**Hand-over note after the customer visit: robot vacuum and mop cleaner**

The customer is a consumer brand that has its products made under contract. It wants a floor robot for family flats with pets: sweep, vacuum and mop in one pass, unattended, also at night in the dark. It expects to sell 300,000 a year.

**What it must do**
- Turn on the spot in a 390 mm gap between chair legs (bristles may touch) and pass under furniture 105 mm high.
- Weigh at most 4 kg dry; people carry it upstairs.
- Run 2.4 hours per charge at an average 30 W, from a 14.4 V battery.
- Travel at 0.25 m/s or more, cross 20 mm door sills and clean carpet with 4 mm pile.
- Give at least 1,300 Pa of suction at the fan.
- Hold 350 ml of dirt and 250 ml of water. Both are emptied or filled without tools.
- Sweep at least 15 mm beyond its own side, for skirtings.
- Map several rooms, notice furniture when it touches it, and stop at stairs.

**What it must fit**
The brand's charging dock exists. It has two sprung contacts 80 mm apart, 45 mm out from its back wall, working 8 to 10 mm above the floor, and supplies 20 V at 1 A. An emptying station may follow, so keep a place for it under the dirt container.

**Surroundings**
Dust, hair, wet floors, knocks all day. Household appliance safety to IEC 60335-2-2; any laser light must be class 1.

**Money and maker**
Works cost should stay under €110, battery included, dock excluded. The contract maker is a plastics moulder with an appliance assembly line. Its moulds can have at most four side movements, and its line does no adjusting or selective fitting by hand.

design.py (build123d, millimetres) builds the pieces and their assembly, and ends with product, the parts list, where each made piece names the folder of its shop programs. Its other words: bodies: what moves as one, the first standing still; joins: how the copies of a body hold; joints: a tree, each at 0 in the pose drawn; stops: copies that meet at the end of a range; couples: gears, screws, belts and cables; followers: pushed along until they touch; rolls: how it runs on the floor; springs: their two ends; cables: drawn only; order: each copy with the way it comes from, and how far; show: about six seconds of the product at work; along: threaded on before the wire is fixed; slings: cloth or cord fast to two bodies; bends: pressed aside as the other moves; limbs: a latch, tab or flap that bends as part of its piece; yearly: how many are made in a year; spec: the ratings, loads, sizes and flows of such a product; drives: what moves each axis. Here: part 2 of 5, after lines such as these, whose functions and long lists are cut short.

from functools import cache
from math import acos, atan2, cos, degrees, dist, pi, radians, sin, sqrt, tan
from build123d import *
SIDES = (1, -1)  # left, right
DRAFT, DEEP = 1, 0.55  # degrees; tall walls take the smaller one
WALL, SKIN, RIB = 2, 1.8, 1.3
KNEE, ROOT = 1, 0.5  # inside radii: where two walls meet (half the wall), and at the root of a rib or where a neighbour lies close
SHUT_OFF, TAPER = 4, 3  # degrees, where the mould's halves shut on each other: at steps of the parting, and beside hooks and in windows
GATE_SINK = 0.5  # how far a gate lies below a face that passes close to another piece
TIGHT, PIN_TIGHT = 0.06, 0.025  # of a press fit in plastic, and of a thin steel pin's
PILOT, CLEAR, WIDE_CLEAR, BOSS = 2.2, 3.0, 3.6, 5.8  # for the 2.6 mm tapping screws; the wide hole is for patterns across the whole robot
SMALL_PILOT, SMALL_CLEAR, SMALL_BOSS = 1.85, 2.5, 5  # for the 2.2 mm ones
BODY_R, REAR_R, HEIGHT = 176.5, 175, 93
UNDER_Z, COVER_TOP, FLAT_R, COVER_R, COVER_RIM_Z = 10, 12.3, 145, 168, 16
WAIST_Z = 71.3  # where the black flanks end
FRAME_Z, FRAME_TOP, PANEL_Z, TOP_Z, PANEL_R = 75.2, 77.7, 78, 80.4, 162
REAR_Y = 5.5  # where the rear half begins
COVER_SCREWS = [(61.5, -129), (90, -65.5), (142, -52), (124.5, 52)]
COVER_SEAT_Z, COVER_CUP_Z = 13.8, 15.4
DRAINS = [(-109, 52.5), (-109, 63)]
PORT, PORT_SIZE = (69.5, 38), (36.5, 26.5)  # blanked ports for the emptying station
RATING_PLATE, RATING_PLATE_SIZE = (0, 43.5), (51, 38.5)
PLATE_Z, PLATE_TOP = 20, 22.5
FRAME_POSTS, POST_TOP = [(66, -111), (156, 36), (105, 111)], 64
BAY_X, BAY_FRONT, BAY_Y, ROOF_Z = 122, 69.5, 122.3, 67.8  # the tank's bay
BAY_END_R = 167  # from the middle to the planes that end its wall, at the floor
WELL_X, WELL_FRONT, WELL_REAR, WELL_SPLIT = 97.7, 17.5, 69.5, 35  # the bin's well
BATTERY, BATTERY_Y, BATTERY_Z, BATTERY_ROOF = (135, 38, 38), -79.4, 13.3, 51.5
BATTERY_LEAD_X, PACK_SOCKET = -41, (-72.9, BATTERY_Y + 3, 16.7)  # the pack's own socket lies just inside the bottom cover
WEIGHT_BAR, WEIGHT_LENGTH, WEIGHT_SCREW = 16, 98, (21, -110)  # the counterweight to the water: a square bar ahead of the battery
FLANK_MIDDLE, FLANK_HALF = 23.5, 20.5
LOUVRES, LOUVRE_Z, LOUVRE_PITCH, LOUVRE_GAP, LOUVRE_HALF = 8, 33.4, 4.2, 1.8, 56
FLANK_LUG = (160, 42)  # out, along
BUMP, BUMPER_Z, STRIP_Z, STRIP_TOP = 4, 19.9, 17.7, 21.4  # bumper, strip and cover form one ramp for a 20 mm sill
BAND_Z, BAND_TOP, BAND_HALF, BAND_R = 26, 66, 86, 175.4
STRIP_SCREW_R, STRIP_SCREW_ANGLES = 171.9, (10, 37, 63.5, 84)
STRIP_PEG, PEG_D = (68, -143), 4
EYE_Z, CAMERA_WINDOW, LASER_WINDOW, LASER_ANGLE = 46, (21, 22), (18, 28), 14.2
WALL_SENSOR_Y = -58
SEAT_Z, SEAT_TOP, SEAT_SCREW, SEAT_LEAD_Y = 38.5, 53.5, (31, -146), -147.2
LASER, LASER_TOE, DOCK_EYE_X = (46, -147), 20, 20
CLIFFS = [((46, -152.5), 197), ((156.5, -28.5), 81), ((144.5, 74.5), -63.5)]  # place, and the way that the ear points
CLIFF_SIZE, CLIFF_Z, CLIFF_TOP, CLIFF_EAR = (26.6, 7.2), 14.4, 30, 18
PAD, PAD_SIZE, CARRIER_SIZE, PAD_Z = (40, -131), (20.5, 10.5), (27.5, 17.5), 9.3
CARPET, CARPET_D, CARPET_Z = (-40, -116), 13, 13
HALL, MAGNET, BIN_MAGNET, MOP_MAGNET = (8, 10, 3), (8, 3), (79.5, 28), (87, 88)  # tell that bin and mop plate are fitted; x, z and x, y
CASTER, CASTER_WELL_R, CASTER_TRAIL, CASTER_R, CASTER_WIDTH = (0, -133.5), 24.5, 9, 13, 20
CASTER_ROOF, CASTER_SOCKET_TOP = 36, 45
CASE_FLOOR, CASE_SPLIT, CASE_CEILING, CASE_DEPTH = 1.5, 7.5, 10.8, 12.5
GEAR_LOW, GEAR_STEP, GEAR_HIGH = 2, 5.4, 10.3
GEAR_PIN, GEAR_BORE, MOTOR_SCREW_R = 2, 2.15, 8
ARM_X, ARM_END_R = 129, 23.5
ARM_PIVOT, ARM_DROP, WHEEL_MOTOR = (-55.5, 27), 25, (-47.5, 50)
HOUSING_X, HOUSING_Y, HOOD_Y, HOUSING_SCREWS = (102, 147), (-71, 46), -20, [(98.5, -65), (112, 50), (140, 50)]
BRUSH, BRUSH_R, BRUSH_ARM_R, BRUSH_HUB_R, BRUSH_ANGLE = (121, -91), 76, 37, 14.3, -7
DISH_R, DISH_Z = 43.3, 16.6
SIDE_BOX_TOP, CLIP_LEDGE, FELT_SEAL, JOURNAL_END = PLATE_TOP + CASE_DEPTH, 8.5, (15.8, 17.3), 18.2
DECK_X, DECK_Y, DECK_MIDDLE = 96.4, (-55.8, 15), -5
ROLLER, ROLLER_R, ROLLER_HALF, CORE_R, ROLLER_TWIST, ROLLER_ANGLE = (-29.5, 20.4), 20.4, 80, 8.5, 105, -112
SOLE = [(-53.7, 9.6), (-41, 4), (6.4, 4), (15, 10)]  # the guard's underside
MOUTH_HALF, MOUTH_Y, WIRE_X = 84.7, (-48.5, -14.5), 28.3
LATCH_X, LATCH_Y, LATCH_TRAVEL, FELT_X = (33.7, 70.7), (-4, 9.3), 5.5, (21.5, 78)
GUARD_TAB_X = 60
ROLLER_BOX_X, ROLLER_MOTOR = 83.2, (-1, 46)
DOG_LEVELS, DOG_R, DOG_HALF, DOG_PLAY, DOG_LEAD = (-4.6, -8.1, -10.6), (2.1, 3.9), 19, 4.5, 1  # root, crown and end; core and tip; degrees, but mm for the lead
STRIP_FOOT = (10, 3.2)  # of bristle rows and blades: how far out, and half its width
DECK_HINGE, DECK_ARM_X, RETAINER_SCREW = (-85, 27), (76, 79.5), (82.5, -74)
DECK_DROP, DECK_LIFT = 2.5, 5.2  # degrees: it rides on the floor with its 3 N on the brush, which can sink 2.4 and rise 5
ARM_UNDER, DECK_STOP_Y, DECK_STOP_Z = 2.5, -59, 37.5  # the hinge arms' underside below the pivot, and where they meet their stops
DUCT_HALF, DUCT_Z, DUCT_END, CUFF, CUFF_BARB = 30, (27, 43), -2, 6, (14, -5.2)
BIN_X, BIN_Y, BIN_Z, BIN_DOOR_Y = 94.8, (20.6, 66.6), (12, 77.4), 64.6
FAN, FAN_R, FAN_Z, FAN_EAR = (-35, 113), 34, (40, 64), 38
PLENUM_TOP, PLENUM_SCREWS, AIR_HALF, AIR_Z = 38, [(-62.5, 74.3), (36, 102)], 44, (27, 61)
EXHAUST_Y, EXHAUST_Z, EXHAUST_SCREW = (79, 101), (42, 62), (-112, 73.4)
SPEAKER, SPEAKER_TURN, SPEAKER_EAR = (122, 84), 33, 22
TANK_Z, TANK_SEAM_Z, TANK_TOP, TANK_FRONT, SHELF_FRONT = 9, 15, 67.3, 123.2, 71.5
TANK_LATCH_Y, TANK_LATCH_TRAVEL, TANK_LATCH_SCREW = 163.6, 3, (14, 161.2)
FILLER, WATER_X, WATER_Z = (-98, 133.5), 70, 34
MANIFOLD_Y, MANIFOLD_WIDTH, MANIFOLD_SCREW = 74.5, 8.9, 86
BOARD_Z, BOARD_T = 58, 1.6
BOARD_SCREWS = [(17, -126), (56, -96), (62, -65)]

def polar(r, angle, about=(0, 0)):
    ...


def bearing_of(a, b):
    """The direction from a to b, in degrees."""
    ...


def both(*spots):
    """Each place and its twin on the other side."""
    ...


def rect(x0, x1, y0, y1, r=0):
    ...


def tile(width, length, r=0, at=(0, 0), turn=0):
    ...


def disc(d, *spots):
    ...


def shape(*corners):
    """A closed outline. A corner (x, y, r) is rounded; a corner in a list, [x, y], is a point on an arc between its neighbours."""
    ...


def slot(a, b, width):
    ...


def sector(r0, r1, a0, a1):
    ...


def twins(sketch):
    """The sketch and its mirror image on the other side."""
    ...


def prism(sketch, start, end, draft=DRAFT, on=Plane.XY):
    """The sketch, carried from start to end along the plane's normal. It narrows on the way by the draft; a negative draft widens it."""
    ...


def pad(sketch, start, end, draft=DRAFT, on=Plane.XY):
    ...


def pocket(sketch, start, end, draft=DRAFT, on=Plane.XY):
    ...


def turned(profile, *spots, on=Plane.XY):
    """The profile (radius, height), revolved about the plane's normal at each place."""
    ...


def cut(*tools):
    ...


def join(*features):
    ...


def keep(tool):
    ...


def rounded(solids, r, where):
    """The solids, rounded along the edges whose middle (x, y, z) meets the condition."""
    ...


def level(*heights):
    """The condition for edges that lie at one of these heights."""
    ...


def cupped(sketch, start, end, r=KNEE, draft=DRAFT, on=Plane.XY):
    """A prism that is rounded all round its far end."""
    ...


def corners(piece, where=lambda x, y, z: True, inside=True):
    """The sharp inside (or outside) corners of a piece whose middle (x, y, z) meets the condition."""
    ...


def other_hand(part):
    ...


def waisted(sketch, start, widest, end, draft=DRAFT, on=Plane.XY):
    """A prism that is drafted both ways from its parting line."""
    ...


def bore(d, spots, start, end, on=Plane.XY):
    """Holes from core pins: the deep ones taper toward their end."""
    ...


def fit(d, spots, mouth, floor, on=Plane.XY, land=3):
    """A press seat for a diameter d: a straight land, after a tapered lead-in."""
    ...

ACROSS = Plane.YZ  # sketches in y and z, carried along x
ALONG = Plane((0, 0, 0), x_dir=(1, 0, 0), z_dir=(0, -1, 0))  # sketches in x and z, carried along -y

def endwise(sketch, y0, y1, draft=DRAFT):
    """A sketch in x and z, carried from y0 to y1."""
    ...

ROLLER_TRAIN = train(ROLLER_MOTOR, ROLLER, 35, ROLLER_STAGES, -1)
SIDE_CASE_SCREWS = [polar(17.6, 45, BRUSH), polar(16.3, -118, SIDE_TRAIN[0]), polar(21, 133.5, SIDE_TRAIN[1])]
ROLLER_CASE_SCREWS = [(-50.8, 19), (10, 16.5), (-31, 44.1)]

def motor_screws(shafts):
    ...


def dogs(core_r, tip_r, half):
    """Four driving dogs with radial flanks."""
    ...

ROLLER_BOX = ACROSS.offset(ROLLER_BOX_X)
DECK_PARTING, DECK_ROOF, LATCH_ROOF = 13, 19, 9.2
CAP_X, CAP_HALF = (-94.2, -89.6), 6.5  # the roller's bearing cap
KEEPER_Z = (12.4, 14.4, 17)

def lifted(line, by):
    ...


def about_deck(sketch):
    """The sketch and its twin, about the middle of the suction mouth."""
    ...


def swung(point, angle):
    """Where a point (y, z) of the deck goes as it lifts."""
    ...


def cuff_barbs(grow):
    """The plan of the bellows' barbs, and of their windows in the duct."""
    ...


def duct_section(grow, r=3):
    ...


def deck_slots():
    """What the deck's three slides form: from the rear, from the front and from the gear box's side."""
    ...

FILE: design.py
@cache
def make_deck():
    (front, rear), (y, z), tunnel = DECK_Y, ROLLER, ROLLER_R + 0.6
    outer = shape((front + 0.2, 9.5), (front + 2, 9.5), (front + 2.1, 12.8), (SOLE[1][0] + 2.5, 6.1), (SOLE[2][0], 6.1),
                  (rear - 0.1, 12.1), (rear, DECK_PARTING), (rear - 0.2, DECK_ROOF + WALL),
                  (y + tunnel + WALL, DECK_ROOF + WALL, KNEE), list(polar(tunnel + WALL, 75, ROLLER)), polar(tunnel + WALL, 125, ROLLER),
                  (front, DECK_HINGE[1] + 2.2), (front, DECK_HINGE[1]))
    chamber = shape((front + 1.7, 0), (y + tunnel + 0.3, 0), polar(tunnel, 1, ROLLER), list(polar(tunnel, 75, ROLLER)),
                    polar(tunnel, 125, ROLLER), (front + 2.05, DECK_HINGE[1] + 1.3, 2 * KNEE))
    channel = shape((y + tunnel + 1.7, 0), (rear - 1.8, 0), (rear - 2.05, DECK_ROOF, KNEE + 0.1), (y + tunnel + 1.95, DECK_ROOF, KNEE + 0.1))
    inside = lambda sketch: [prism(sketch, -DECK_X, ROLLER_BOX_X + 1, 0, ACROSS)[0] & prism(rect(-DECK_X + 1.75, ROLLER_BOX_X + 5, -70, 30), 0, 50, DEEP)[0]]
    with BuildPart() as deck:
        pad(outer, -DECK_X, ROLLER_BOX_X, 0, ACROSS)
        pad(rect(DECK_MIDDLE - DUCT_HALF - 2.3, DECK_MIDDLE + DUCT_HALF + 2.3, y - 3, DUCT_END), DECK_ROOF, DUCT_Z[1] + WALL, DEEP)  # suction duct
        a, b = ROLLER_CASE_SCREWS[2]
        pad(shape((a - 3.1, b - 3.8), (a + 3.1, b - 3.8), (a + 2.9, b), [a, b + 2.9], (a - 2.9, b)), ROLLER_BOX_X, ROLLER_BOX_X - 8.5, 0, ACROSS)
        cut(*[rounded(inside(room), KNEE, lambda x, y, z: x < 3 - DECK_X and z > 1) for room in (chamber, channel)])
        pocket(rect(DECK_MIDDLE - DUCT_HALF, DECK_MIDDLE + DUCT_HALF, y + tunnel + 2.1, DUCT_END - 1.9), DECK_ROOF - 1, DUCT_Z[0] - WALL)
        pad(rect(ROLLER_BOX_X - 7.5, ROLLER_BOX_X + 1, front + 1, ROLLER_CASE_SCREWS[0][0] + 3), 33, 16.2)  # bosses for the gear box
        pad(rect(ROLLER_BOX_X - 7.5, ROLLER_BOX_X + 1, ROLLER_CASE_SCREWS[1][0] - 2.6, rear - 1), DECK_ROOF, 13.9)
        cut(*[prism(rect(x, ROLLER_BOX_X - 1.4, y0, y1), 36, floor) for x, y0, y1,
              floor in ((DECK_ARM_X[1] + 0.1, front + 1.7, ROLLER_CASE_SCREWS[0][0] + 1.4, 21.7), (ROLLER_BOX_X - 6, 8.8, rear - 1.6, DECK_ROOF))])
        ramp = lambda half, low, end, top: [prism(shape((DUCT_END + 0.3, low), (end, low - 0.38 * (end - DUCT_END)), (end, top), (DUCT_END + 0.3, top)), -60, 60, 0, ACROSS)[0]
                                            & prism(tile(2 * half, 80, 0, (DECK_MIDDLE, 0)), top, 10)[0]]
        join(ramp(DUCT_HALF + 7, DECK_ROOF, rear - 1, DECK_ROOF + 1))
        cut(ramp(DUCT_HALF + 5, DECK_ROOF + WALL, rear + 1, DUCT_Z[0]), prism(cuff_barbs(0.2), DUCT_Z[1] - 1, DUCT_Z[1] + WALL, 0),
            prism(cuff_barbs(0.2), DUCT_Z[0] + 1, DUCT_Z[0] - WALL, 0))  # the roof dips under the bellows
        pad(rect(-DECK_X + 1, CAP_X[1], y - CAP_HALF - 2, y + CAP_HALF + 2), z + tunnel + 0.4, 7.5, DEEP)  # seat of the bearing cap
        cut(prism(rect(CAP_X[0] - 0.4, CAP_X[1] + 1, y - CAP_HALF - 0.35, y + CAP_HALF + 0.35), 6, z + CAP_HALF, DEEP),
            *[prism(rect(CAP_X[0] - 0.1, CAP_X[1] + 1, y + s, y + s * (CAP_HALF - 0.2)), z, z + tunnel - 2) for s in SIDES])
        pad(about_deck(rect(LATCH_X[1] + 0.5, LATCH_X[1] + 5.8, -5.8, rear - 1)), DECK_ROOF, KEEPER_Z[0])  # keepers of the latches
        keep(prism(outer + rect(y - 4.7, DECK_Y[1], DECK_ROOF, 50), -DECK_X, ROLLER_BOX_X, 0, ACROSS))
        cut(endwise(shape((-DECK_X - 1, 0), (0.13 - DECK_X, 0), (-DECK_X, DECK_PARTING), (0.36 - DECK_X, 50), (-DECK_X - 1, 50)), -60, 20, 0))  # draft of the end wall
        hinge_y, hinge_z = DECK_HINGE
        back_line = [swung((u, DECK_STOP_Z), -DECK_LIFT) for u in (-49, DECK_STOP_Y - 3)]  # level when it meets its stop
        arm = shape((hinge_y, hinge_z - ARM_UNDER), (front + 1, hinge_z - ARM_UNDER), (front + 1, hinge_z + 2), *back_line, (hinge_y, hinge_z + 2), [hinge_y - 2.4, hinge_z])
        for s in SIDES:
            (blade,), plan = prism(arm, s * DECK_ARM_X[0], s * DECK_ARM_X[1], 0, ACROSS), rect(s * DECK_ARM_X[0], s * DECK_ARM_X[1], -100, -40)
            join([blade & half for half in waisted(plan, 20, hinge_z, 40, DEEP)],
                 prism(disc(3.9, DECK_HINGE), s * (DECK_ARM_X[1] - 0.5), s * (DECK_ARM_X[1] + 5.5), 0, ACROSS))
        for place in (lambda x, y, z: x < 2.5 - DECK_X and abs(y - ROLLER[0]) > 1,  # the cap's seat
                      lambda x, y, z: abs(x) < 40 and z > 35,  # the duct's sides
                      lambda x, y, z: abs(x) > 60 and y < 5 and level(DECK_ROOF)(x, y, z)):  # the keepers
            fillet([root for root in corners(deck, place) if 12 < root.length < 50], ROOT)
        cut(*deck_slots())
    return deck.part


def roller_box_outline(inset):
    (front, rear), i = DECK_Y, inset
    return shape((front + i, 10.5 + i * 0.65), (SOLE[1][0] + i * 0.2, 4 + i), (SOLE[2][0] - i * 0.3, 4 + i),
                 (rear - i, 10 + i * 0.5), (rear - i, 60 - i, 13 - i),
                 (-20 + i * 0.4, 60 - i, 10 - i), (front + i, 27 - i * 0.4, 8 - i))


@cache
def make_roller_gear_plate():
    with BuildPart() as plate:
        pad(roller_box_outline(0), 0, CASE_FLOOR, 0, ROLLER_BOX)
        pad(roller_box_outline(1.9) - roller_box_outline(3) - disc(8, *ROLLER_CASE_SCREWS), CASE_FLOOR, CASE_FLOOR + 0.7, 0, ROLLER_BOX)  # lap that locates the cover
        pad(disc(19.6, ROLLER), 0, -4.3, on=ROLLER_BOX)
        pad(disc(4.6, *ROLLER_TRAIN[1:3]), CASE_FLOOR, GEAR_LOW - 0.15, 0, ROLLER_BOX)
        cut(fit(16, [ROLLER], -4.3, 0.7, ROLLER_BOX), bore(13.5, [ROLLER], 0.7, CASE_FLOOR, ROLLER_BOX),  # 688 bearing
            bore(8.1, [ROLLER_MOTOR], 0, CASE_FLOOR, ROLLER_BOX), bore(2.8, motor_screws(ROLLER_TRAIN), 0, CASE_FLOOR, ROLLER_BOX),
            bore(GEAR_PIN - PIN_TIGHT, ROLLER_TRAIN[1:3], 0, GEAR_LOW, ROLLER_BOX), bore(CLEAR, ROLLER_CASE_SCREWS, 0, CASE_FLOOR, ROLLER_BOX))
    return plate.part


@cache
def make_roller_gear_cover():
    depth, idler = DECK_X - ROLLER_BOX_X, ROLLER_TRAIN[2]
    finger = Pos(*idler) * Rot(0, 0, bearing_of(*ROLLER_TRAIN[1:3])) * sector(1.15, 3, -80, 80)  # keeps the idler down, from the side away from the first gear
    with BuildPart() as cover:
        pad(roller_box_outline(0), CASE_FLOOR, depth, on=ROLLER_BOX)
        pocket(roller_box_outline(1.7), CASE_FLOOR, depth - SKIN, on=ROLLER_BOX)
        join(prism(disc(4.6, *ROLLER_TRAIN[1:3]), depth - SKIN, GEAR_HIGH + 0.15, 0, ROLLER_BOX),
             prism(finger, depth - SKIN, GEAR_STEP + 0.75, on=ROLLER_BOX),
             prism(disc(8.4, ROLLER), depth - SKIN, 7.3, on=ROLLER_BOX), prism(disc(7.9, *ROLLER_CASE_SCREWS), depth - SKIN, CASE_FLOOR, on=ROLLER_BOX))
        cut(prism(disc(GEAR_PIN + 0.1, *ROLLER_TRAIN[1:3]), CASE_DEPTH - 0.2, GEAR_HIGH, -DEEP, ROLLER_BOX),
            prism(disc(5.15, ROLLER), 7.3, GEAR_HIGH + 0.7, DEEP, ROLLER_BOX),
            bore(CLEAR + 0.4, ROLLER_CASE_SCREWS, CASE_FLOOR, CASE_SPLIT + WALL, ROLLER_BOX),
            prism(disc(5.5, *ROLLER_CASE_SCREWS), depth, CASE_SPLIT + WALL, on=ROLLER_BOX))
    return cover.part


def chevron(sketch, length):
    """The section, twisted one way to each end from the middle of the roller."""
    half = Solid.extrude_linear_with_rotation(sketch.face(), (0, 0, 0), (0, 0, length), ROLLER_TWIST * length / ROLLER_HALF)
    return [half, half.mirror(Plane.XY)]


def roller_bores():
    return [prism(disc(11.2), 0, s * (ROLLER_HALF + 40), -DEEP)[0] for s in SIDES]


ROLLER_BORE_END = 11.2 + 2 * ROLLER_HALF * tan(radians(DEEP))
LAND, RIBS = 1.2, ((10.6, 26), (10.6, 33), (9.7, 45), (10.6, 57), (10.6, 64))  # half a row's land; radii and angles on to the next


@cache
def make_roller_core():
    """About its axis, z. Each of the four rows stands on a land between two ribs."""
    corners = []
    for row in range(0, 360, 90):
        corners += [(Rot(0, 0, row) * Pos(CORE_R, s * LAND)).position for s in (-1, 1)] + [Vector(polar(r, row + a)) for r, a in RIBS]
    with BuildPart() as core:
        join(chevron(shape(*[(c.X, c.Y) for c in corners]), ROLLER_HALF))
        cut(roller_bores())
    return core.part


def wire_notches():
    return [prism(disc(50) - disc(32.4), s * WIRE_X - 1.9, s * WIRE_X + 1.9, 0)[0] for s in SIDES]


def strip_section(root, tip):
    """A row on its foot, which is bedded in the trough between two ribs. The tip's corners reach the floor."""
    (top, half), rib = STRIP_FOOT, polar(*RIBS[0])
    edge = CORE_R + (rib[0] - CORE_R) * (half - LAND) / (rib[1] - LAND)
    side = [(CORE_R, LAND), (edge, half), (top, half), (top, root), (sqrt(ROLLER_R ** 2 - tip ** 2), tip)]
    return shape(*side, *[(r, -y) for r, y in side[::-1]])


@cache
def make_bristle_row():
    with BuildPart() as row:
        join(chevron(strip_section(1.2, 1.9), ROLLER_HALF - 0.5))
        cut(wire_notches(), *[prism(disc(50) - disc(27), z - 0.3, z + 0.3, 0) for z in range(-74, 76, 4) if abs(abs(z) - WIRE_X) > 3])  # between the tufts
    return row.part


@cache
def make_roller_blade():
    with BuildPart() as blade:
        join(chevron(strip_section(0.7, 0.7), ROLLER_HALF - 0.5))
        cut(wire_notches())
    return blade.part


def roller_flange(hub):
    """The flange that keeps hair off the bearing, and the spigot in the core."""
    start, plug = ROLLER_HALF, ROLLER_BORE_END / 2 + TIGHT / 2
    return turned(shape((0, start - 9), (plug - 0.5, start - 9), (plug - 8.5 * tan(radians(DEEP)), start - 8.5),
                        (plug, start), (13, start), (13, start + 2.9), (12.5, start + 3.4),
                        (11.4, start + 3.4), (11.3, start + 2), (5.5, start + 2), (5.4, start + hub), (0, start + hub)))


@cache
def make_roller_drive_end():
    """The socket's waist centres the roller on the dogs' crown."""
    mouth, waist, floor = ROLLER_HALF + 2.6, ROLLER_BOX_X + DOG_LEVELS[1] - DECK_MIDDLE, ROLLER_BOX_X + DOG_LEVELS[2] - DECK_MIDDLE - 0.8
    core_r, tip_r = DOG_R
    slots = dogs(core_r + 0.5, tip_r + 1, DOG_HALF + DOG_PLAY)
    (room,) = turned(shape((0, floor), (tip_r + 0.07, floor), (tip_r + 0.1, waist), (tip_r + 0.6, mouth), (0, mouth)))
    with BuildPart() as end:
        join(roller_flange(mouth - ROLLER_HALF))
        cut([solid & room for solid in prism(slots, mouth - DOG_LEAD, floor, DEEP) + prism(slots, mouth - DOG_LEAD, mouth, -12)],
            prism(disc(8.6), ROLLER_HALF - 9, floor - SKIN))
    return end.part


@cache
def make_roller_idle_end():
    with BuildPart() as end:
        join(roller_flange(3.4))
        cut(fit(3, [(0, 0)], ROLLER_HALF + 3.4, ROLLER_HALF - 4.6, land=7), prism(disc(9.4) - disc(5.6), ROLLER_HALF - 9, ROLLER_HALF - 1))
    return end.part


@cache
def make_bearing_cap():
    with BuildPart() as cap:
        join(waisted(tile(2 * CAP_HALF, 2 * CAP_HALF, 1.5), 0, 2.3, CAP_X[1] - CAP_X[0]))
        cut(fit(7, [(0, 0)], 4.6, 1.6, land=2.5), bore(5.2, [(0, 0)], 1.6, 1))  # 683 bearing
    return cap.part


WIRE_LINE = [(-51.3, 11.5), (-51.3, 7.3), (-41, 2.8), (-12.3, 2.8), (-12.3, 8)]
WIRE_D, WIRE_BEND = 1, 1.5
LATCH_SCREW_X, LATCH_SPRING_X, LATCH_MIDDLE, TOE_WIDTH = 40, (50, LATCH_X[1] - 3), 2.6, 6.1
LATCH_SPRING_Z, LATCH_PEG, PEG_WINDOW = LATCH_ROOF + 3.7, (2.8, 6), 3.8  # the peg in each spring: diameter and length, and the width of the window under it


def peg_windows():
    """The room of the steel that forms the pegs' undersides. The latches cover it."""
    start = LATCH_SPRING_X[0]
    window = about_deck(rect(start - 0.5, start + LATCH_PEG[1] + 0.7, LATCH_MIDDLE - PEG_WINDOW / 2, LATCH_MIDDLE + PEG_WINDOW / 2))
    return prism(window, LATCH_ROOF, LATCH_SPRING_Z, SHUT_OFF)


@cache
def make_guard():
    (x0, x1), (y0, y1) = LATCH_X, LATCH_Y
    recess = lambda grow: about_deck(rect(x0 - LATCH_TRAVEL - grow, x1 + grow, y0 - 0.3 - grow, y1 + 0.3 + grow, 2.5 + grow))
    wire_holes = [(DECK_MIDDLE + s * WIRE_X, y) for s in SIDES for y, _ in (WIRE_LINE[0], WIRE_LINE[-1])]
    with BuildPart() as guard:
        pad(shape(*SOLE, *lifted(SOLE, WALL)[::-1]), -DECK_X, ROLLER_BOX_X - 0.2, 0, ACROSS)
        join(prism(recess(1.7), 5, LATCH_ROOF + 1.6), prism(disc(3.4, *wire_holes[::2]), 9.5, 12, 0), prism(disc(3.4, *wire_holes[1::2]), 5.5, 8.5, 0),
             prism(rect(CAP_X[0], CAP_X[0] + 3, ROLLER[0] - 3.5, ROLLER[0] + 3.5), 5.5, ROLLER[1] - CAP_HALF),  # holds the bearing cap
             prism(about_deck(rect(GUARD_TAB_X - 5, GUARD_TAB_X + 5, SOLE[0][0], SOLE[0][0] + 2)), 10.6, 13.4, 0),
             prism(about_deck(rect(GUARD_TAB_X - 5, GUARD_TAB_X + 5, DECK_Y[0] + 0.1, SOLE[0][0])), 11.6, 13.4, 0))  # tabs
        pad(about_deck(rect(LATCH_SPRING_X[0] - 1.6, 61, LATCH_MIDDLE - 3.7, LATCH_MIDDLE + 3.7) - rect(LATCH_SPRING_X[0],
                62, LATCH_MIDDLE - 2.25, LATCH_MIDDLE + 2.25)), LATCH_ROOF + 1.6, 15.5, DEEP)  # spring channels
        cut(prism(rect(DECK_MIDDLE - MOUTH_HALF, DECK_MIDDLE + MOUTH_HALF, *MOUTH_Y), 0, 12, 0), prism(recess(0.1), 3.9, LATCH_ROOF),
            prism(about_deck(rect(x1 - 3 - LATCH_TRAVEL - 0.2, x1 - 0.05, LATCH_MIDDLE - 3.2, LATCH_MIDDLE + 3.2)
                             + slot((LATCH_SCREW_X - LATCH_TRAVEL, LATCH_MIDDLE), (LATCH_SCREW_X, LATCH_MIDDLE), 4.9)), LATCH_ROOF, LATCH_ROOF + 1.6, 0),
            prism(about_deck(rect(47, 61, y1, DECK_Y[1] - 2.6)), 4, 8.4),  # thumb notches
            *[prism(about_deck(tile(8.4, 6.4, 0.8, (x, 0))), 4, 4.6, 0) for x in FELT_X],
            prism(disc(WIRE_D + 0.06, *wire_holes), 3.5, 12.4, 0), prism(disc(2, *[(DECK_MIDDLE + 2 * k * WIRE_X, -52) for k in (-1, 0, 1)]), 7, 9.6, 0))
        cut(peg_windows())
        r, length = LATCH_PEG[0] / 2, LATCH_PEG[1]
        peg = shape((0, -1), (r, -1), (r, length - 1), (r - 0.5, length), (0, length))
        join(*[turned(peg, on=Plane((DECK_MIDDLE + s * LATCH_SPRING_X[0], LATCH_MIDDLE, LATCH_SPRING_Z), x_dir=(0, 1, 0), z_dir=(s, 0, 0))) for s in SIDES])
    return guard.part


@cache
def make_guard_wire():
    with BuildPart() as wire:
        with BuildLine(ACROSS) as line:
            FilletPolyline(*WIRE_LINE, radius=WIRE_BEND)
        sweep(Plane((0, *WIRE_LINE[0])) * disc(WIRE_D), line.wire())
    return wire.part


LIP_SECTION, LIP_LENGTH = [(MOUTH_Y[1], 5.6), (-15.2, 5), (-18.1, 0.7), (-17.3, 0.3), (-14.8, 3.2), (-10.5, 3.2), (-10.5, 4), (MOUTH_Y[1], 4)], 55.2


@cache
def make_guard_lip():
    with BuildPart() as lip:
        pad(shape(*LIP_SECTION), -LIP_LENGTH / 2, LIP_LENGTH / 2, 0, ACROSS)
    return lip.part


FLAP = (27, 10.5, 1)


@cache
def make_guard_flap():
    with BuildPart() as flap:
        pad(tile(*FLAP[:2], 0.6), 0, FLAP[2], 0)
    return flap.part


@cache
def make_guard_pad():
    with BuildPart() as felt:
        pad(tile(8, 6, 0.8), 0, 1, 0)
    return felt.part


@cache
def make_left_latch():
    """About the middle of the suction mouth."""
    (x0, x1), (y0, y1), top = LATCH_X, LATCH_Y, LATCH_ROOF - 0.1
    toe = shape((x1 - 3, top), (x1 - 0.07, top), (x1, KEEPER_Z[1]), (x1 + 3.6, KEEPER_Z[1]), (x1 + 3.6, KEEPER_Z[1] + 0.7),
                (x1 + 1, KEEPER_Z[2] - 0.5), (x1 - 2.92, KEEPER_Z[2] - 0.5))
    with BuildPart() as latch:
        join(waisted(rect(x0, x1, y0, y1, 2.3), 4.1, top - 0.8, top))
        cut(prism(rect(47, 61, y0 + 1.5, y1 + 5, 2), 4.1, 7.7, 2),
            prism(shape((38, LATCH_MIDDLE), (41.6, LATCH_MIDDLE - 2), (41.6, LATCH_MIDDLE + 2)), 4.1, 4.35, 0),
            prism(rect(x0 + 1.5, 45.5, y0 + 1.5, y1 - 1.5, 1) + rect(62.5, x1 - 3.2, y0 + 1.5, y1 - 1.5, 1), top, 6))
        join(prism(disc(4.7, (LATCH_SCREW_X, LATCH_MIDDLE)), 6, LATCH_ROOF + 1.75),
             [endwise(toe, -10, 10, 0)[0] & prism(tile(200, TOE_WIDTH, 0, (0, LATCH_MIDDLE)), top - 0.8, KEEPER_Z[2], TAPER)[0]])  # guide and toe
        cut(bore(SMALL_PILOT, [(LATCH_SCREW_X, LATCH_MIDDLE)], 11, 5.4))
    return latch.part


make_right_latch = cache(lambda: other_hand(make_left_latch()))
RETAINER_Z = 31


def deck_hood(i):
    """The steps of the hood, over the roller, the duct and the motor: outside (0) or inside (SKIN)."""
    front, rear, side = DECK_Y[0] - 1.3, WELL_FRONT - 0.3, WELL_X + SKIN
    sloped = prism(shape((front - 8, 0), (rear + 8, 0), (rear + 8, 80), (front + 42, 80 - 1.4 * i), (front - 8, 28.1 - 1.4 * i)), -side - 1, side + 1, 0, ACROSS)[0]
    return [prism(rect(left + i, side - i, front - 2 - i, rear + 2 + i), PLATE_TOP, top - i, DEEP)[0] & sloped
            for left, top in ((-side, 52), (-43, 57), (43, 71))]


def hood_length():
    """The room between the hood's open ends. They lean, because the mould's halves shut on each other in them."""
    return prism(rect(-120, 120, DECK_Y[0] - 1.9, WELL_FRONT + 0.5), PLATE_TOP, 80, TAPER)[0]


def roller_lead_way():
    return prism(rect(32, 46, -13, 6), 53, 72, -TAPER)

@cache
def make_deck_retainer():
    """A hood that keeps dust from the electrics. Its feet trap the deck's pivots and end its lift."""
    (x, y), hinge, front = RETAINER_SCREW, DECK_HINGE[0], DECK_Y[0] - 1.3
    with BuildPart() as retainer:
        add(deck_hood(0))
        fillet(corners(retainer, lambda x, y, z: z > PLATE_TOP + 1 and front < y < WELL_FRONT - 2, inside=False), KNEE + SKIN)
        cut(deck_hood(SKIN))
        fillet(corners(retainer), KNEE)
        keep(hood_length())
        pad(twins(rect(x - 2.7, x + 6.3, hinge - 4.5, y + 11, 2) + rect(x - 1.8, x + 6.3, y, front)), RETAINER_Z, RETAINER_Z + WALL, 0)
        pad(twins(rect(x - 2, x + 6.3, DECK_STOP_Y - 0.3, front + 0.6) + rect(x + 4.5, x + 6.2, y - 6, front)), RETAINER_Z + WALL, DECK_STOP_Z + WALL)
        pocket(twins(rect(DECK_ARM_X[0] - 0.6, x - 2, front - 4, front + 3.5)), RETAINER_Z + WALL, DECK_STOP_Z)
        pad(twins(rect(DECK_ARM_X[0] - 0.5, x, DECK_STOP_Y - 0.3, front + 3.4)), DECK_STOP_Z, DECK_STOP_Z + WALL, 0)  # upper stops
        pad(twins(tile(3.2, 3.8, 0, (x, hinge))), RETAINER_Z, DECK_HINGE[1] + 2.1, 0)
        cut(bore(CLEAR, both(RETAINER_SCREW), RETAINER_Z, RETAINER_Z + WALL), roller_lead_way())
    return retainer.part


FOLDS, FOLD_PITCH, FOLD_GROW = 3, 5.6, (0.6, 3.4)  # 24 of rubber for the 20 that the lifted deck asks
CUFF_WALL, FOLD_WALL = 1.25, 0.9  # square to the axis; the folds are thin, so that the deck's own weight bends them
BELLOWS_ROWS = [(DUCT_END - CUFF, 0.1), (DUCT_END, 0.1), *[(DUCT_END + 1 + k * FOLD_PITCH / 2, FOLD_GROW[k % 2]) for k in range(2 * FOLDS + 1)],
                (WELL_FRONT + 2.2, FOLD_GROW[0])]  # y, and how far it stands out


def bellows_skin(at_ends, in_folds):
    insets = [at_ends, at_ends, *[in_folds] * (2 * FOLDS + 1), at_ends]
    return loft([ALONG.offset(-y) * duct_section(grow - inset) for (y, grow), inset in zip(BELLOWS_ROWS, insets)], ruled=True, mode=Mode.PRIVATE).solids()


def bellows_bore():
    return [*bellows_skin(CUFF_WALL, FOLD_WALL), *endwise(duct_section(FOLD_GROW[0] - CUFF_WALL), BELLOWS_ROWS[-1][0], BIN_Y[0] + 40, 0)]


@cache
def make_bellows():
    """TPE of 30 Shore A. Its cuff is buttoned and bonded into the duct, up to a shoulder; at the other end a groove grips the well's wall."""
    with BuildPart() as bellows:
        join(bellows_skin(0, 0))
        join(endwise(duct_section(1.9), DUCT_END - 0.2, DUCT_END + 0.8, 0), endwise(duct_section(2.6), WELL_FRONT - 1.1, WELL_FRONT, 0),
             prism(cuff_barbs(0), DUCT_Z[0] - 0.7, DUCT_Z[1] + 0.7, 0))
        join(endwise(duct_section(3.5), BELLOWS_ROWS[-1][0], BIN_Y[0] + 0.1, 0))  # the lip that seals on the bin
        cut(bellows_bore())
    return bellows.part


# ---------------------------------------------------------------- chassis and covers

def each_cliff():
    """The six places, each with the way that its ear points."""
    return [((s * x, y), turn if s > 0 else 180 - turn) for (x, y), turn in CLIFFS for s in SIDES]


def carrier_outline(grow):
    w, l = CARRIER_SIZE[0] / 2 + grow, CARRIER_SIZE[1] / 2 + grow
    return shape((-w, -l, 4 + grow), (w, -l, 4 + grow), (w, l, 1 + grow), (7 - grow, l), [0, l - 3.3], (grow - 7, l), (-w, l, 1 + grow))


def flank_frame(side):
    return Rot(0, 0, FLANK_MIDDLE if side > 0 else 180 - FLANK_MIDDLE)


SPEAKER_SCREWS = [polar(SPEAKER_EAR, SPEAKER_TURN + s * 90, SPEAKER) for s in SIDES]
PUMP_SCREWS = [(WATER_X + s * 13, 101) for s in SIDES]
FAN_SCREWS = [(FAN[0] + s * FAN_EAR, FAN[1]) for s in SIDES]
CLIFF_SCREWS = [polar(CLIFF_EAR, turn, spot) for spot, turn in each_cliff()]
FLANK_SCREWS = [tuple((flank_frame(s) * Pos(FLANK_LUG[0], t * FLANK_LUG[1])).position)[:2] for s in SIDES for t in SIDES]
FOOT_Z = PLATE_TOP + 5  # the top of the low bosses
WEIGHT_Z = CASTER_ROOF + WALL  # the counterweight lies on the caster's well, its two ribs and their bosses
BIN_HALL = (BIN_MAGNET[0], WELL_REAR + HALL[2] / 2)


def pump_port():
    return endwise(disc(7, (WATER_X, WATER_Z)), 210, BAY_Y - 4, 0)


def bay_ends(top):
    """The planes that end the bay's wall. They lean, because the mould's halves shut on each other in them."""
    return prism(twins(Rot(0, 0, 45) * rect(BAY_END_R, 260, -130, 30)), 0, top, SHUT_OFF)


@cache
def make_chassis():
    edge = COVER_R + 1
    corner = sqrt(edge ** 2 - BAY_Y ** 2)
    bay = lambda inset, half=125, front=100: rect(-half, half, front, BAY_Y - inset) + disc(2 * (FAN_R + 4.5 - inset), FAN)
    battery = lambda grow: tile(BATTERY[0] + 1 + 2 * grow, BATTERY[1] + 2.2 + 2 * grow, 2 + grow, (0, BATTERY_Y))
    well = lambda inset: rect(inset - WELL_X, WELL_X - inset, WELL_FRONT + inset, WELL_REAR - inset, 3.5 - inset)
    deck_way = rect(-WELL_X, WELL_X, BATTERY_Y + BATTERY[1] / 2 + 3.1, WELL_FRONT)
    with BuildPart() as chassis:
        # The plate keeps clear of the bumper's travel in front; behind, a wall and a roof form the tank's bay.
        pad(shape((-COVER_R, 3), [0, 3 - COVER_R], (COVER_R, 3), (COVER_R, 14), list(polar(edge, 25)), (corner, BAY_Y),
                  (-corner, BAY_Y), list(polar(edge, 155)), (-COVER_R, 14)), PLATE_Z, PLATE_TOP, 0)
        pad(bay(-WALL), PLATE_Z, ROOF_Z + WALL, 0)
        cut(bay_ends(80))
        join([turned(shape((0, ROOF_Z), (REAR_R, ROOF_Z), (REAR_R, 69), (REAR_R - 0.6, WAIST_Z),
                           (172.7, WAIST_Z), (172.7, ROOF_Z + WALL), (0, ROOF_Z + WALL)))[0]
              & prism(rect(-123.2, 123.2, BAY_Y + 0.47, 200), 60, 80, 0)[0]])
        cut(rounded(prism(rect(-140, 140, BAY_Y - 1, 200) - bay(0, 150), PLATE_Z, ROOF_Z, DEEP), KNEE, lambda x, y, z: z > PLATE_Z + 1))
        cut(rounded(prism(bay(WALL, 130, 70), PLATE_TOP, 80, -DEEP), KNEE, level(PLATE_TOP)))
        # Walls and wells
        front_walls = [Pos(0, 3) * sector(COVER_R - 2.3, COVER_R - 0.1, a, b) for a, b in ((-62, -47), (-29, 3.7))]
        join(prism(twins(front_walls[0]), PLATE_TOP, 48, DEEP), prism(twins(front_walls[1]), PLATE_TOP, FRAME_TOP - SKIN - 0.2, DEEP))  # the bumper's rim slides on the tall ones
        join(prism(battery(WALL), PLATE_TOP, BATTERY_ROOF + WALL, DEEP), prism(battery(WALL), PLATE_TOP, COVER_TOP + 0.2, DEEP),
             prism(well(0), PLATE_TOP, WELL_SPLIT, DEEP), prism(well(0), PLATE_TOP, UNDER_Z, DEEP),
             prism(disc(2 * (CASTER_WELL_R + WALL), CASTER), PLATE_TOP, CASTER_ROOF + WALL))
        fillet(corners(chassis, lambda x, y, z: level(PLATE_TOP)(x, y, z) and y < 100 and dist((x, y), (0, 3)) < COVER_R - 2), KNEE)
        fillet(corners(chassis, lambda x, y, z: level(PLATE_Z)(x, y, z) and y < 0), KNEE)
        fillet(corners(chassis, level(PLATE_Z)), ROOT)  # the bottom cover and the manifold lie close
        cut(prism(deck_way, PLATE_TOP, PLATE_TOP + 2 * KNEE, -DEEP), prism(deck_way, PLATE_TOP, PLATE_Z - 2 * KNEE, -DEEP))
        cut(prism(twins(rect(160, 175, REAR_Y - 2, 20)), 69, 80, -DRAFT))
        # Ribs
        bulkheads = [twins(rect(WELL_X - 1, 146, 56.4, 58.4)), rect(WELL_X - 4.2, WELL_X - 2.2, WELL_REAR - 1, BAY_Y - 1),
                     twins(rect(50, 52, -112, -100.5)),
                     twins(sector(edge - 2.3, edge - 0.3, 16.5, 21))]
        ribs = [rect(2.4 - WELL_X, 4 - WELL_X, WELL_REAR - 1, BAY_Y - 1), twins(rect(21, 58.5, -108.3, -106.7)), rect(44.4, 46, 92, BAY_Y - 1),
                twins(rect(WELL_X - 3, 104, 98.4, 100))]
        under = [twins(rect(29, 30.6, -121, -100.5) + rect(55, 56.6, -124, -100.5) + rect(30, 56, -106.6, -105)),
                 twins(rect(149, 150.6, -20, 28)), twins(rect(99.9, 146, 46, 47.6))]
        join(*[prism(wall, PLATE_TOP, 50, DEEP) for wall in bulkheads], *[prism(rib, PLATE_TOP, PLATE_TOP + 6, DEEP) for rib in ribs],
             prism(twins(rect(WEIGHT_SCREW[0] - WALL / 2, WEIGHT_SCREW[0] + WALL / 2, -119, -100.5)), PLATE_TOP, WEIGHT_Z, DEEP),
             *[prism(rib, PLATE_Z, 15.5, DEEP) for rib in under], prism(twins(rect(WELL_X - 0.3, BAY_X, BAY_FRONT, SHELF_FRONT)), PLATE_Z, 12.2, DEEP))
        fillet([root for root in corners(chassis, lambda x, y, z: 21.5 < abs(x) < 152 and -125 < y < BAY_Y - 1 and z < 50) if root.length > 7], ROOT)
        cut(*[prism(rect(x - half, x + half, WELL_REAR, WELL_REAR + 2), PLATE_TOP, PLATE_TOP + 2 * KNEE, -DEEP)
              for x, half in ((0, AIR_HALF + 9), (BIN_HALL[0], HALL[0] / 2 + 0.5))])  # flat seats for the fan duct's gasket and the bin's Hall switch
        # Posts and bosses
        sides = [(s * x, y) for x, y in SIDE_CASE_SCREWS for s in SIDES]
        low = [*SPEAKER_SCREWS, *PUMP_SCREWS, *PLENUM_SCREWS, *FLANK_SCREWS, *both((MANIFOLD_SCREW, MANIFOLD_Y))]
        join(prism(disc(10.6, *both(*FRAME_POSTS)), PLATE_TOP, POST_TOP, DEEP), prism(disc(9.4, CASTER), CASTER_ROOF + WALL, CASTER_SOCKET_TOP))
        fillet([root for root in corners(chassis, level(PLATE_TOP, CASTER_ROOF + WALL)) if root.is_closed], KNEE)
        join(*[prism(twins(rect(x, x + 1.5, ARM_PIVOT[0] - 3, ARM_PIVOT[0] + 3)), PLATE_TOP, ARM_PIVOT[1] + 3)
               for x in (HOUSING_X[0] - 1.8, HOUSING_X[1] + 0.3)],  # keep the arms' pivots in
             prism(disc(BOSS, *both(*COVER_SCREWS)), PLATE_Z, COVER_CUP_Z),
             prism(disc(BOSS, *both(*HOUSING_SCREWS)), PLATE_Z, 16), prism(disc(BOSS, *low), PLATE_TOP, FOOT_Z),
             prism(disc(SMALL_BOSS, *CLIFF_SCREWS), PLATE_TOP, CLIFF_TOP - 1.5),
             prism(disc(4.6, *sides), PLATE_TOP, SIDE_BOX_TOP - CASE_SPLIT - WALL, 0), prism(disc(BOSS, *both(RETAINER_SCREW)), PLATE_TOP, RETAINER_Z),
             prism(disc(6.4, *both(SEAT_SCREW)), PLATE_TOP, SEAT_Z, DEEP), prism(disc(6.4, EXHAUST_SCREW), PLATE_TOP, EXHAUST_Z[0] - WALL, DEEP),
             prism(disc(5.8, *both(BOARD_SCREWS[0])), CASTER_ROOF + WALL, BOARD_Z, DEEP), prism(disc(6.4, *both(WEIGHT_SCREW)), PLATE_TOP, WEIGHT_Z, DEEP),
             prism(disc(SMALL_BOSS, *both(*BOARD_SCREWS[1:])), BATTERY_ROOF + WALL, BOARD_Z),
             prism(disc(CARPET_D + 3.4, CARPET), PLATE_Z, COVER_TOP + 0.2),
             prism(twins(tile(3.5, 9, 0, (RETAINER_SCREW[0], DECK_HINGE[0]))), PLATE_TOP, RETAINER_Z),
             prism(twins(rect(*DECK_ARM_X, DECK_STOP_Y - 3, DECK_STOP_Y)), PLATE_TOP, swung((DECK_STOP_Y, DECK_HINGE[1] - ARM_UNDER), -DECK_DROP)[1], 0),
             *[prism(tile(w + 2 * RIB, l + 2 * RIB, 1, spot) - tile(w + 0.1, l + 0.1, 0, spot), PLATE_TOP, PLATE_TOP + 2.5, 0)
               for w, l, spot in ((*HALL[:2], MOP_MAGNET), (HALL[0], HALL[2], BIN_HALL))])  # nests of the Hall switches
        # Wells and openings
        cut(cupped(battery(0), COVER_TOP, BATTERY_ROOF, draft=DEEP), rounded(prism(well(2.25), UNDER_Z + WALL, WELL_SPLIT, -DEEP), KNEE, level(UNDER_Z + WALL)),
            prism(well(-0.3), WELL_SPLIT, 55, -DEEP), cupped(disc(2 * CASTER_WELL_R, CASTER), PLATE_Z, CASTER_ROOF),
            prism(twins(rect(HOUSING_X[0] + WALL, HOUSING_X[1] - WALL, -46, HOUSING_Y[1] - WALL) + rect(ARM_X - 1, ARM_X + CASE_SPLIT + 1, -62, -46)),
                  PLATE_Z, PLATE_TOP, 0),
            *[prism(tile(CLIFF_SIZE[0] + 0.5, CLIFF_SIZE[1] + 0.4, 1.2, spot, turn), PLATE_Z, PLATE_TOP, 0) for spot, turn in each_cliff()],
            prism(twins(rect(STRIP_PEG[0] - 2.5, STRIP_PEG[0] + 2.5, STRIP_PEG[1] - PEG_D / 2, STRIP_PEG[1] + PEG_D / 2 + BUMP + 0.4)), PLATE_Z, PLATE_TOP, 0),
            bore(17, both(BRUSH), PLATE_Z, PLATE_TOP), bore(6, [(WATER_X, MANIFOLD_Y), *both((PAD[0] + PAD_SIZE[0] / 2, PAD[1])), *DRAINS], PLATE_Z, PLATE_TOP),
            bore(SMALL_CLEAR, both(PAD), PLATE_Z, PLATE_TOP),
            prism(disc(CARPET_D, CARPET), COVER_TOP, PLATE_Z, DEEP), bore(8, [CARPET], PLATE_Z, PLATE_TOP),
            prism(disc(5.05, CASTER), CASTER_ROOF, CASTER_SOCKET_TOP, -DEEP),
            prism(rect(-9, 9, TANK_LATCH_Y - 1.5, TANK_LATCH_Y + 4.2), ROOF_Z, ROOF_Z + WALL, 0), pump_port())
        cut(prism(rect(DECK_MIDDLE - DUCT_HALF - 0.6, DECK_MIDDLE + DUCT_HALF + 0.6, WELL_FRONT - 1, WELL_FRONT + 3), DUCT_Z[0] - 0.6, WELL_SPLIT, -DRAFT),
            prism(rect(-AIR_HALF - 4.5, AIR_HALF + 4.5, WELL_REAR - 3, WELL_REAR + 1), PLATE_TOP, WELL_SPLIT, -DRAFT),
            prism(rect(PACK_SOCKET[0], -BATTERY[0] / 2, PACK_SOCKET[1] - 11.5, PACK_SOCKET[1] + 0.5), PLATE_Z, COVER_TOP, -DRAFT),
            prism(rect(-80.5, -70.1, -70, -63.5), PLATE_Z, PLATE_TOP, 0),  # the pack's socket and lead
            prism(rect(-165, -149, WALL_SENSOR_Y - 7, WALL_SENSOR_Y + 11), EYE_Z - 6, 80, -DRAFT),
            prism(twins(tile(*PORT_SIZE, 2.5, PORT)), UNDER_Z, UNDER_Z + 1, 0),
            prism(twins(tile(PORT_SIZE[0] - 4, PORT_SIZE[1] - 4, 1, PORT)), UNDER_Z, UNDER_Z + WALL, 0),
            prism(tile(*RATING_PLATE_SIZE, 2.5, RATING_PLATE), UNDER_Z, UNDER_Z + 0.5, 0),
            *[prism(shape((DECK_HINGE[0] - 2.05, DECK_HINGE[1]), [DECK_HINGE[0], DECK_HINGE[1] - 2.05], (DECK_HINGE[0] + 2.05, DECK_HINGE[1]),
                          (DECK_HINGE[0] + 2.15, RETAINER_Z), (DECK_HINGE[0] - 2.15, RETAINER_Z)), s * 80, s * 85, 0, ACROSS) for s in SIDES])
        # Screw holes; the tall posts are cored from below.
        cut(prism(disc(7, *both(*FRAME_POSTS)), PLATE_Z, POST_TOP - WALL, DEEP), bore(WIDE_CLEAR, both(*FRAME_POSTS), POST_TOP - WALL, POST_TOP),
            bore(PILOT, both(*COVER_SCREWS, *HOUSING_SCREWS), COVER_CUP_Z, PLATE_TOP), bore(PILOT, low, PLATE_Z, FOOT_Z),
            bore(SMALL_PILOT, CLIFF_SCREWS, CLIFF_TOP, PLATE_TOP),
            bore(SMALL_PILOT, sides, PLATE_Z, FOOT_Z), bore(PILOT, both(RETAINER_SCREW), RETAINER_Z, PLATE_TOP + 1),
            bore(3.2, both(SEAT_SCREW), PLATE_Z, SEAT_Z - 7), bore(PILOT, both(SEAT_SCREW), SEAT_Z - 7, SEAT_Z),
            bore(3.2, both(WEIGHT_SCREW), PLATE_Z, WEIGHT_Z - 7), bore(PILOT, both(WEIGHT_SCREW), WEIGHT_Z - 7, WEIGHT_Z),
            bore(3.2, [EXHAUST_SCREW], PLATE_Z, EXHAUST_Z[0] - 9), bore(PILOT, [EXHAUST_SCREW], EXHAUST_Z[0] - 9, EXHAUST_Z[0]),
            bore(2.8, both(BOARD_SCREWS[0]), CASTER_ROOF, BOARD_Z - 6), bore(SMALL_PILOT, both(BOARD_SCREWS[0]), BOARD_Z - 6, BOARD_Z),
            bore(SMALL_PILOT, both(*BOARD_SCREWS[1:]), BOARD_Z, BOARD_Z - 5.6))
    return chassis.part


@cache
def make_counterweight():
    """It keeps the caster on the floor when the tank is full and the mop plate is off."""
    with BuildPart() as weight:
        pad(tile(WEIGHT_LENGTH, WEIGHT_BAR), 0, WEIGHT_BAR, 0)
        pocket(disc(CLEAR, *both((WEIGHT_SCREW[0], 0))), 0, WEIGHT_BAR, 0)
    return weight.part


def wheel_opening():
    return shape((103.8, -34.5), (127.4, -34.5), (127.4, -40), (144.2, -40), (144.2, 27.5), (127.4, 27.5), (127.4, 42.6), (103.8, 42.6))


def dish(lift):
    sag = DISH_Z - UNDER_Z
    return turned(shape((0, UNDER_Z - 1), (DISH_R, UNDER_Z - 1), (DISH_R, UNDER_Z + lift), [DISH_R / 2, UNDER_Z + 0.75 * sag + lift], (0, DISH_Z + lift)),
                  *both(BRUSH))


@cache
def make_bottom_cover():
    top, lip = PLATE_Z - 0.1, COVER_RIM_Z + 1.5
    with BuildPart() as cover:
        join(turned(shape((0, UNDER_Z), (COVER_R, UNDER_Z), (COVER_R, lip), (COVER_R - 1.2, lip), (FLAT_R, COVER_TOP), (0, COVER_TOP))))
        join([solid & prism(disc(2 * COVER_R - 1), 0, top, 0)[0] for solid in dish(COVER_TOP - UNDER_Z)])
        join([turned(shape((COVER_R - 2, COVER_RIM_Z), (COVER_R, COVER_RIM_Z), (172.8, 21), (172.8, 21.8), (171.2, 21.8), (COVER_R - 1.4, 17.2)))[0]
              & prism(rect(-180, 180, REAR_Y, 180), 0, 30, 0)[0]])
        join(prism(disc(9.2, *both(*COVER_SCREWS)), UNDER_Z, COVER_CUP_Z), prism(disc(2 * CASTER_WELL_R + 3.6, CASTER), UNDER_Z, top),
             prism(twins(rect(WELL_X + 0.3, WELL_X + 1.8, -50, 66) + rect(102.3, 103.8, -34.5, 44.1) + rect(102.3, 127.4, 42.6, 44.1)), UNDER_Z + 1, top),  # skirts
             prism(twins(rect(BAY_X, BAY_X + 3, SHELF_FRONT + 1, 100)), UNDER_Z + 1, 16.5))  # the tank's rails
        cut(turned(shape((FLAT_R, UNDER_Z), (FLAT_R, 0), (180, 0), (180, COVER_RIM_Z), (COVER_R, COVER_RIM_Z))), dish(0))
        cut(front_half((COVER_R - 4, 14), (COVER_R + 1, 14), (COVER_R + 1, lip - 0.3), (COVER_R - 4, 14.8), half=30))  # leads a sill on from the bumper's strip
        pad(disc(2 * BRUSH_HUB_R + 6, *both(BRUSH)), 15.5, lip, 0)
        pocket(sector(COVER_R - 2.6, COVER_R + 2, -170, -10), lip, top, -DRAFT)  # clears the bumper's strip
        inner = [(WELL_X + 0.3, -57), (WELL_X + 0.3, BAY_FRONT), (BAY_X, BAY_FRONT), (BAY_X, 100), (BAY_X + 4, 100), (BAY_X + 4, 180)]
        cut(prism(shape((*inner[0], 2), *inner[1:], *[(-x, y) for x, y in inner[:0:-1]], (-inner[0][0], inner[0][1], 2)), 0, 30, 0),
            prism(twins(wheel_opening()), 0, 30, 0),
            prism(disc(2 * CASTER_WELL_R, CASTER), UNDER_Z, top), bore(2 * BRUSH_HUB_R + 2, both(BRUSH), 12, top),
            prism(twins(Pos(*PAD) * carrier_outline(0.25)), UNDER_Z, 15, 0),
            turned(shape((0, UNDER_Z), (CARPET_D / 2, UNDER_Z), (CARPET_D / 2 - 1.3, COVER_TOP), (0, COVER_TOP)), CARPET), bore(3.4, DRAINS, UNDER_Z, 15),
            prism(disc(6.4, *both(*COVER_SCREWS)), UNDER_Z, COVER_SEAT_Z), bore(WIDE_CLEAR, both(*COVER_SCREWS), COVER_SEAT_Z, COVER_CUP_Z))
        for (x, y), turn in each_cliff():
            out = min((turn + 90, turn - 90), key=lambda a: -dist((0, 0), polar(1, a, (x, y))))
            place, (w, l) = Pos(x, y) * Rot(0, 0, out - 90), (CLIFF_SIZE[0] / 2 + 0.3, CLIFF_SIZE[1] / 2 + 0.2)
            pocket(place * shape((-w, l, 1.5), (-w, -l, 1), (-w + 5, -l - 1.6), (w - 5, -l - 1.6), (w, -l, 1), (w, l, 1.5),
                                 (0.9, l), (0.9, l - 2.4), (-0.9, l - 2.4), (-0.9, l)), UNDER_Z, top, 0)
    return cover.part


@cache
def make_port_cover():
    with BuildPart() as cover:
        pad(tile(PORT_SIZE[0] - 0.5, PORT_SIZE[1] - 0.5, 2.3), 0, 1, 0)
        pad(tile(PORT_SIZE[0] - 4.3, PORT_SIZE[1] - 4.3, 1), 1, WALL - GATE_SINK, 0)
    return cover.part


@cache
def make_rating_plate():
    with BuildPart() as plate:
        pad(tile(RATING_PLATE_SIZE[0] - 0.4, RATING_PLATE_SIZE[1] - 0.4, 2.3), 0, 0.5, 0)
    return plate.part


@cache
def make_battery_pad():
    with BuildPart() as foam:
        pad(tile(25, 22, 2), 0, 1.5, 0)
    return foam.part


def flank_holes():
    """What the side panel's slide forms, from below."""
    return prism(disc(CLEAR, *[(FLANK_LUG[0], s * FLANK_LUG[1]) for s in SIDES]), -20, FOOT_Z + WALL + 0.1, 0)


@cache
def make_side_panel():
    """Facing +x."""
    half, (out, along) = REAR_R * sin(radians(FLANK_HALF)), FLANK_LUG
    shell = lambda *profile: turned(shape(*profile), on=Plane.XY.rotated((0, 0, 180)))[0]
    lugs, field = twins(rect(along - 5, along + 5, FOOT_Z + 0.04, FOOT_Z + WALL - 0.04)), (LOUVRE_Z, LOUVRE_Z + (LOUVRES - 1) * LOUVRE_PITCH + LOUVRE_GAP)
    with BuildPart() as panel:
        join([shell((173.1, 21.3), (174.4, 21.3), (REAR_R, 24), (REAR_R, 69), (REAR_R - 0.6, WAIST_Z), (172.6, WAIST_Z), (173, 68), (173, 24))])
        join([shell((169.5, 22.4), (173.6, 22.2), (173.6, 69.5), (169.5, 69.3)) & block for s in SIDES
              for block in prism(rect(s * (half - 1.9), s * (half + 3), 0, 80), 150, 180, -DRAFT, ACROSS)])  # returns
        keep(prism(rect(-half, half, 0, 80), 163.9, 150, DRAFT, ACROSS)[0].fuse(*prism(rect(-half, half, 0, 80), 163.9, 180, DRAFT, ACROSS)))
        pocket(rect(-LOUVRE_HALF, LOUVRE_HALF, *field), 178, 160, 0, ACROSS)
        (span,) = prism(rect(-LOUVRE_HALF - 1, LOUVRE_HALF + 1, 0, 80), 150, 180, 0, ACROSS)
        slats = [(field[0] + k * LOUVRE_PITCH + LOUVRE_GAP, field[0] + (k + 1) * LOUVRE_PITCH) for k in range(LOUVRES - 1)]
        join([shell((173.05, low), (REAR_R - 0.1, low), (REAR_R - 0.1, high), (173.05, high)) & span for low, high in slats])
        join([shell((170.8, 31), (173.8, 31), (173.8, 67), (170.8, 67)) & prism(tile(1.2, 60, 0, (y, 50)), 160, 180, -DEEP, ACROSS)[0] for y in (-28, 0, 28)])  # ribs behind the slats
        join([solid & shell((0, 0), (174, 0), (174, 60), (0, 60)) for solid in prism(lugs, out - 4, 175, -DEEP, ACROSS)])  # screwed down from above
        cut(flank_holes())
    return panel.part


@cache
def make_cliff_housing():
    w, l = CLIFF_SIZE
    with BuildPart() as housing:
        pad(tile(w + 0.3, l + 0.3, 1.4), CLIFF_TOP, CLIFF_Z, DEEP)
        pad(slot((w / 2 + 1, 0), (CLIFF_EAR, 0), 6), CLIFF_TOP, CLIFF_TOP - 1.5, 0)  # ear
        cut(prism(tile(w - 2, l - 2, 0.5), CLIFF_TOP, CLIFF_Z + 4.2, DEEP),
            prism(twins(rect(2.6, w / 2 - 1.3, -l / 2 + 1.3, l / 2 - 1.3, 0.4)), CLIFF_Z + 4.2, CLIFF_Z + 2.7),
            prism(twins(rect(3, 11, -2.3, 2.3, 0.8)), CLIFF_Z, CLIFF_Z + 1.5, 10), prism(tile(2.4, l + 2), CLIFF_Z, CLIFF_Z + 3),
            bore(SMALL_CLEAR, [(CLIFF_EAR, 0)], CLIFF_TOP - 2, CLIFF_TOP))
    return housing.part


PAD_T, PAD_TAB = 0.5, (4, 7.5)  # the solder tab's width and height


@cache
def make_charging_pad():
    """The tabs stand at both ends, and anchor it in its carrier. It is long enough for the dock's pins over the bumper's whole travel."""
    w, high = PAD_SIZE[0] / 2, PAD_TAB[1]
    bend = shape((w, 0), list(polar(1, -45, (w, 1))), (w + 1, 1), (w + 1, high), (w + PAD_T, high), (w + PAD_T, 1), list(polar(PAD_T, -45, (w, 1))), (w, PAD_T))
    with BuildPart() as contact:
        pad(tile(*PAD_SIZE, 1), 0, PAD_T, 0)
        join(endwise(twins(bend), -PAD_TAB[0] / 2, PAD_TAB[0] / 2, 0))
    return contact.part


@cache
def make_pad_carrier():
    face = PAD_Z + PAD_T
    with BuildPart() as carrier:
        pad(carrier_outline(0.1), PLATE_Z, face)
        side = [(12, -7, 2.4), (12, 7, 1.3), (7.6, 7, 2), (3, 3.9, 2)]
        cut(cupped(shape(*side, *[(-x, y, r) for x, y, r in side[::-1]]), PLATE_Z, face + WALL, SKIN / 2))
        pad(disc(SMALL_BOSS), face + WALL, PLATE_Z)
        cut(bore(SMALL_PILOT, [(0, 0)], PLATE_Z, face + 3), [make_charging_pad().solid().moved(Pos(0, -0.5, PAD_Z))])
    return carrier.part


@cache
def make_sensor_sleeve():
    with BuildPart() as sleeve:
        join(turned(shape((4.8, COVER_TOP + 0.2), (CARPET_D / 2 + 0.15, COVER_TOP + 0.2), (CARPET_D / 2 + 0.08, PLATE_Z),
                          (3.5, PLATE_Z), (3.5, PLATE_Z - 1), (4.8, PLATE_Z - 1))))
    return sleeve.part


# ---------------------------------------------------------------- bumper

def front_half(*profile, half=90):
    """The profile, revolved round the front."""
    return [revolve(Plane.XZ * shape(*profile), Axis.Z, 2 * half, mode=Mode.PRIVATE).solid().rotate(Axis.Z, -90 - half)]


def facing(angle):
    """A sketch plane, upright, that looks outward at an angle from the front."""
    return Plane((0, 0, 0), x_dir=(*polar(1, angle), 0), z_dir=(*polar(1, angle - 90), 0))


STRIP_SCREWS = [polar(STRIP_SCREW_R, -90 + s * a) for a in STRIP_SCREW_ANGLES for s in SIDES]
LASER_WINDOW_X, PANE_Y = BODY_R * sin(radians(LASER_ANGLE)), -174.3


def bumper_inner_r(z):
    return 173.25 + (z - 21.8) * tan(radians(DEEP))


def bumper_windows():
    """What the front slide and the right-hand slide form."""
    ledge = endwise(tile(*CAMERA_WINDOW, 2.5, (0, EYE_Z)), -178, PANE_Y, 0)
    front = tile(CAMERA_WINDOW[0] - 2.4, CAMERA_WINDOW[1] - 2.4, 1.5,
                 (0, EYE_Z)) + twins(tile(LASER_WINDOW[0] - 0.6, LASER_WINDOW[1], 3, (LASER_WINDOW_X, EYE_Z))) + disc(7, *both((DOCK_EYE_X, EYE_Z)))
    return ledge + endwise(front, -178, -164, 0), prism(disc(8, (WALL_SENSOR_Y, EYE_Z)), -175, -160, 0, ACROSS)

@cache
def make_bumper():
    flange, end = STRIP_TOP + WALL, -BAND_R * cos(radians(BAND_HALF))
    with BuildPart() as bumper:
        join(front_half((174.5, BUMPER_Z), (176, BUMPER_Z), (BODY_R, BUMPER_Z + 0.4), (BODY_R, 69), (175.3, WAIST_Z), (bumper_inner_r(WAIST_Z), WAIST_Z),
                        (bumper_inner_r(flange), flange), (169.6, flange), (169.6, STRIP_TOP), (174.5, STRIP_TOP)))
        cut([front_half((BAND_R, BAND_Z), (180, BAND_Z - 0.6), (180, BAND_TOP + 0.6), (BAND_R, BAND_TOP))[0]
             & prism(twins(shape((0, -190), (185, -190), (185, end + 1), (165, end - 1), (0, end - 1))), 0, 80, 0)[0]])
        join(prism(twins(rect(169.6, 174.5, -2.4, 0)), flange, 69, DEEP), prism(disc(4.6, *STRIP_SCREWS), flange, flange + 4.5))
        keep(prism(rect(-180, 180, -180, 0), BUMPER_Z, 80, DEEP))
        cut(*bumper_windows(), bore(SMALL_PILOT, STRIP_SCREWS, STRIP_TOP, flange + 4.5))
    return bumper.part


BAND_T = 1
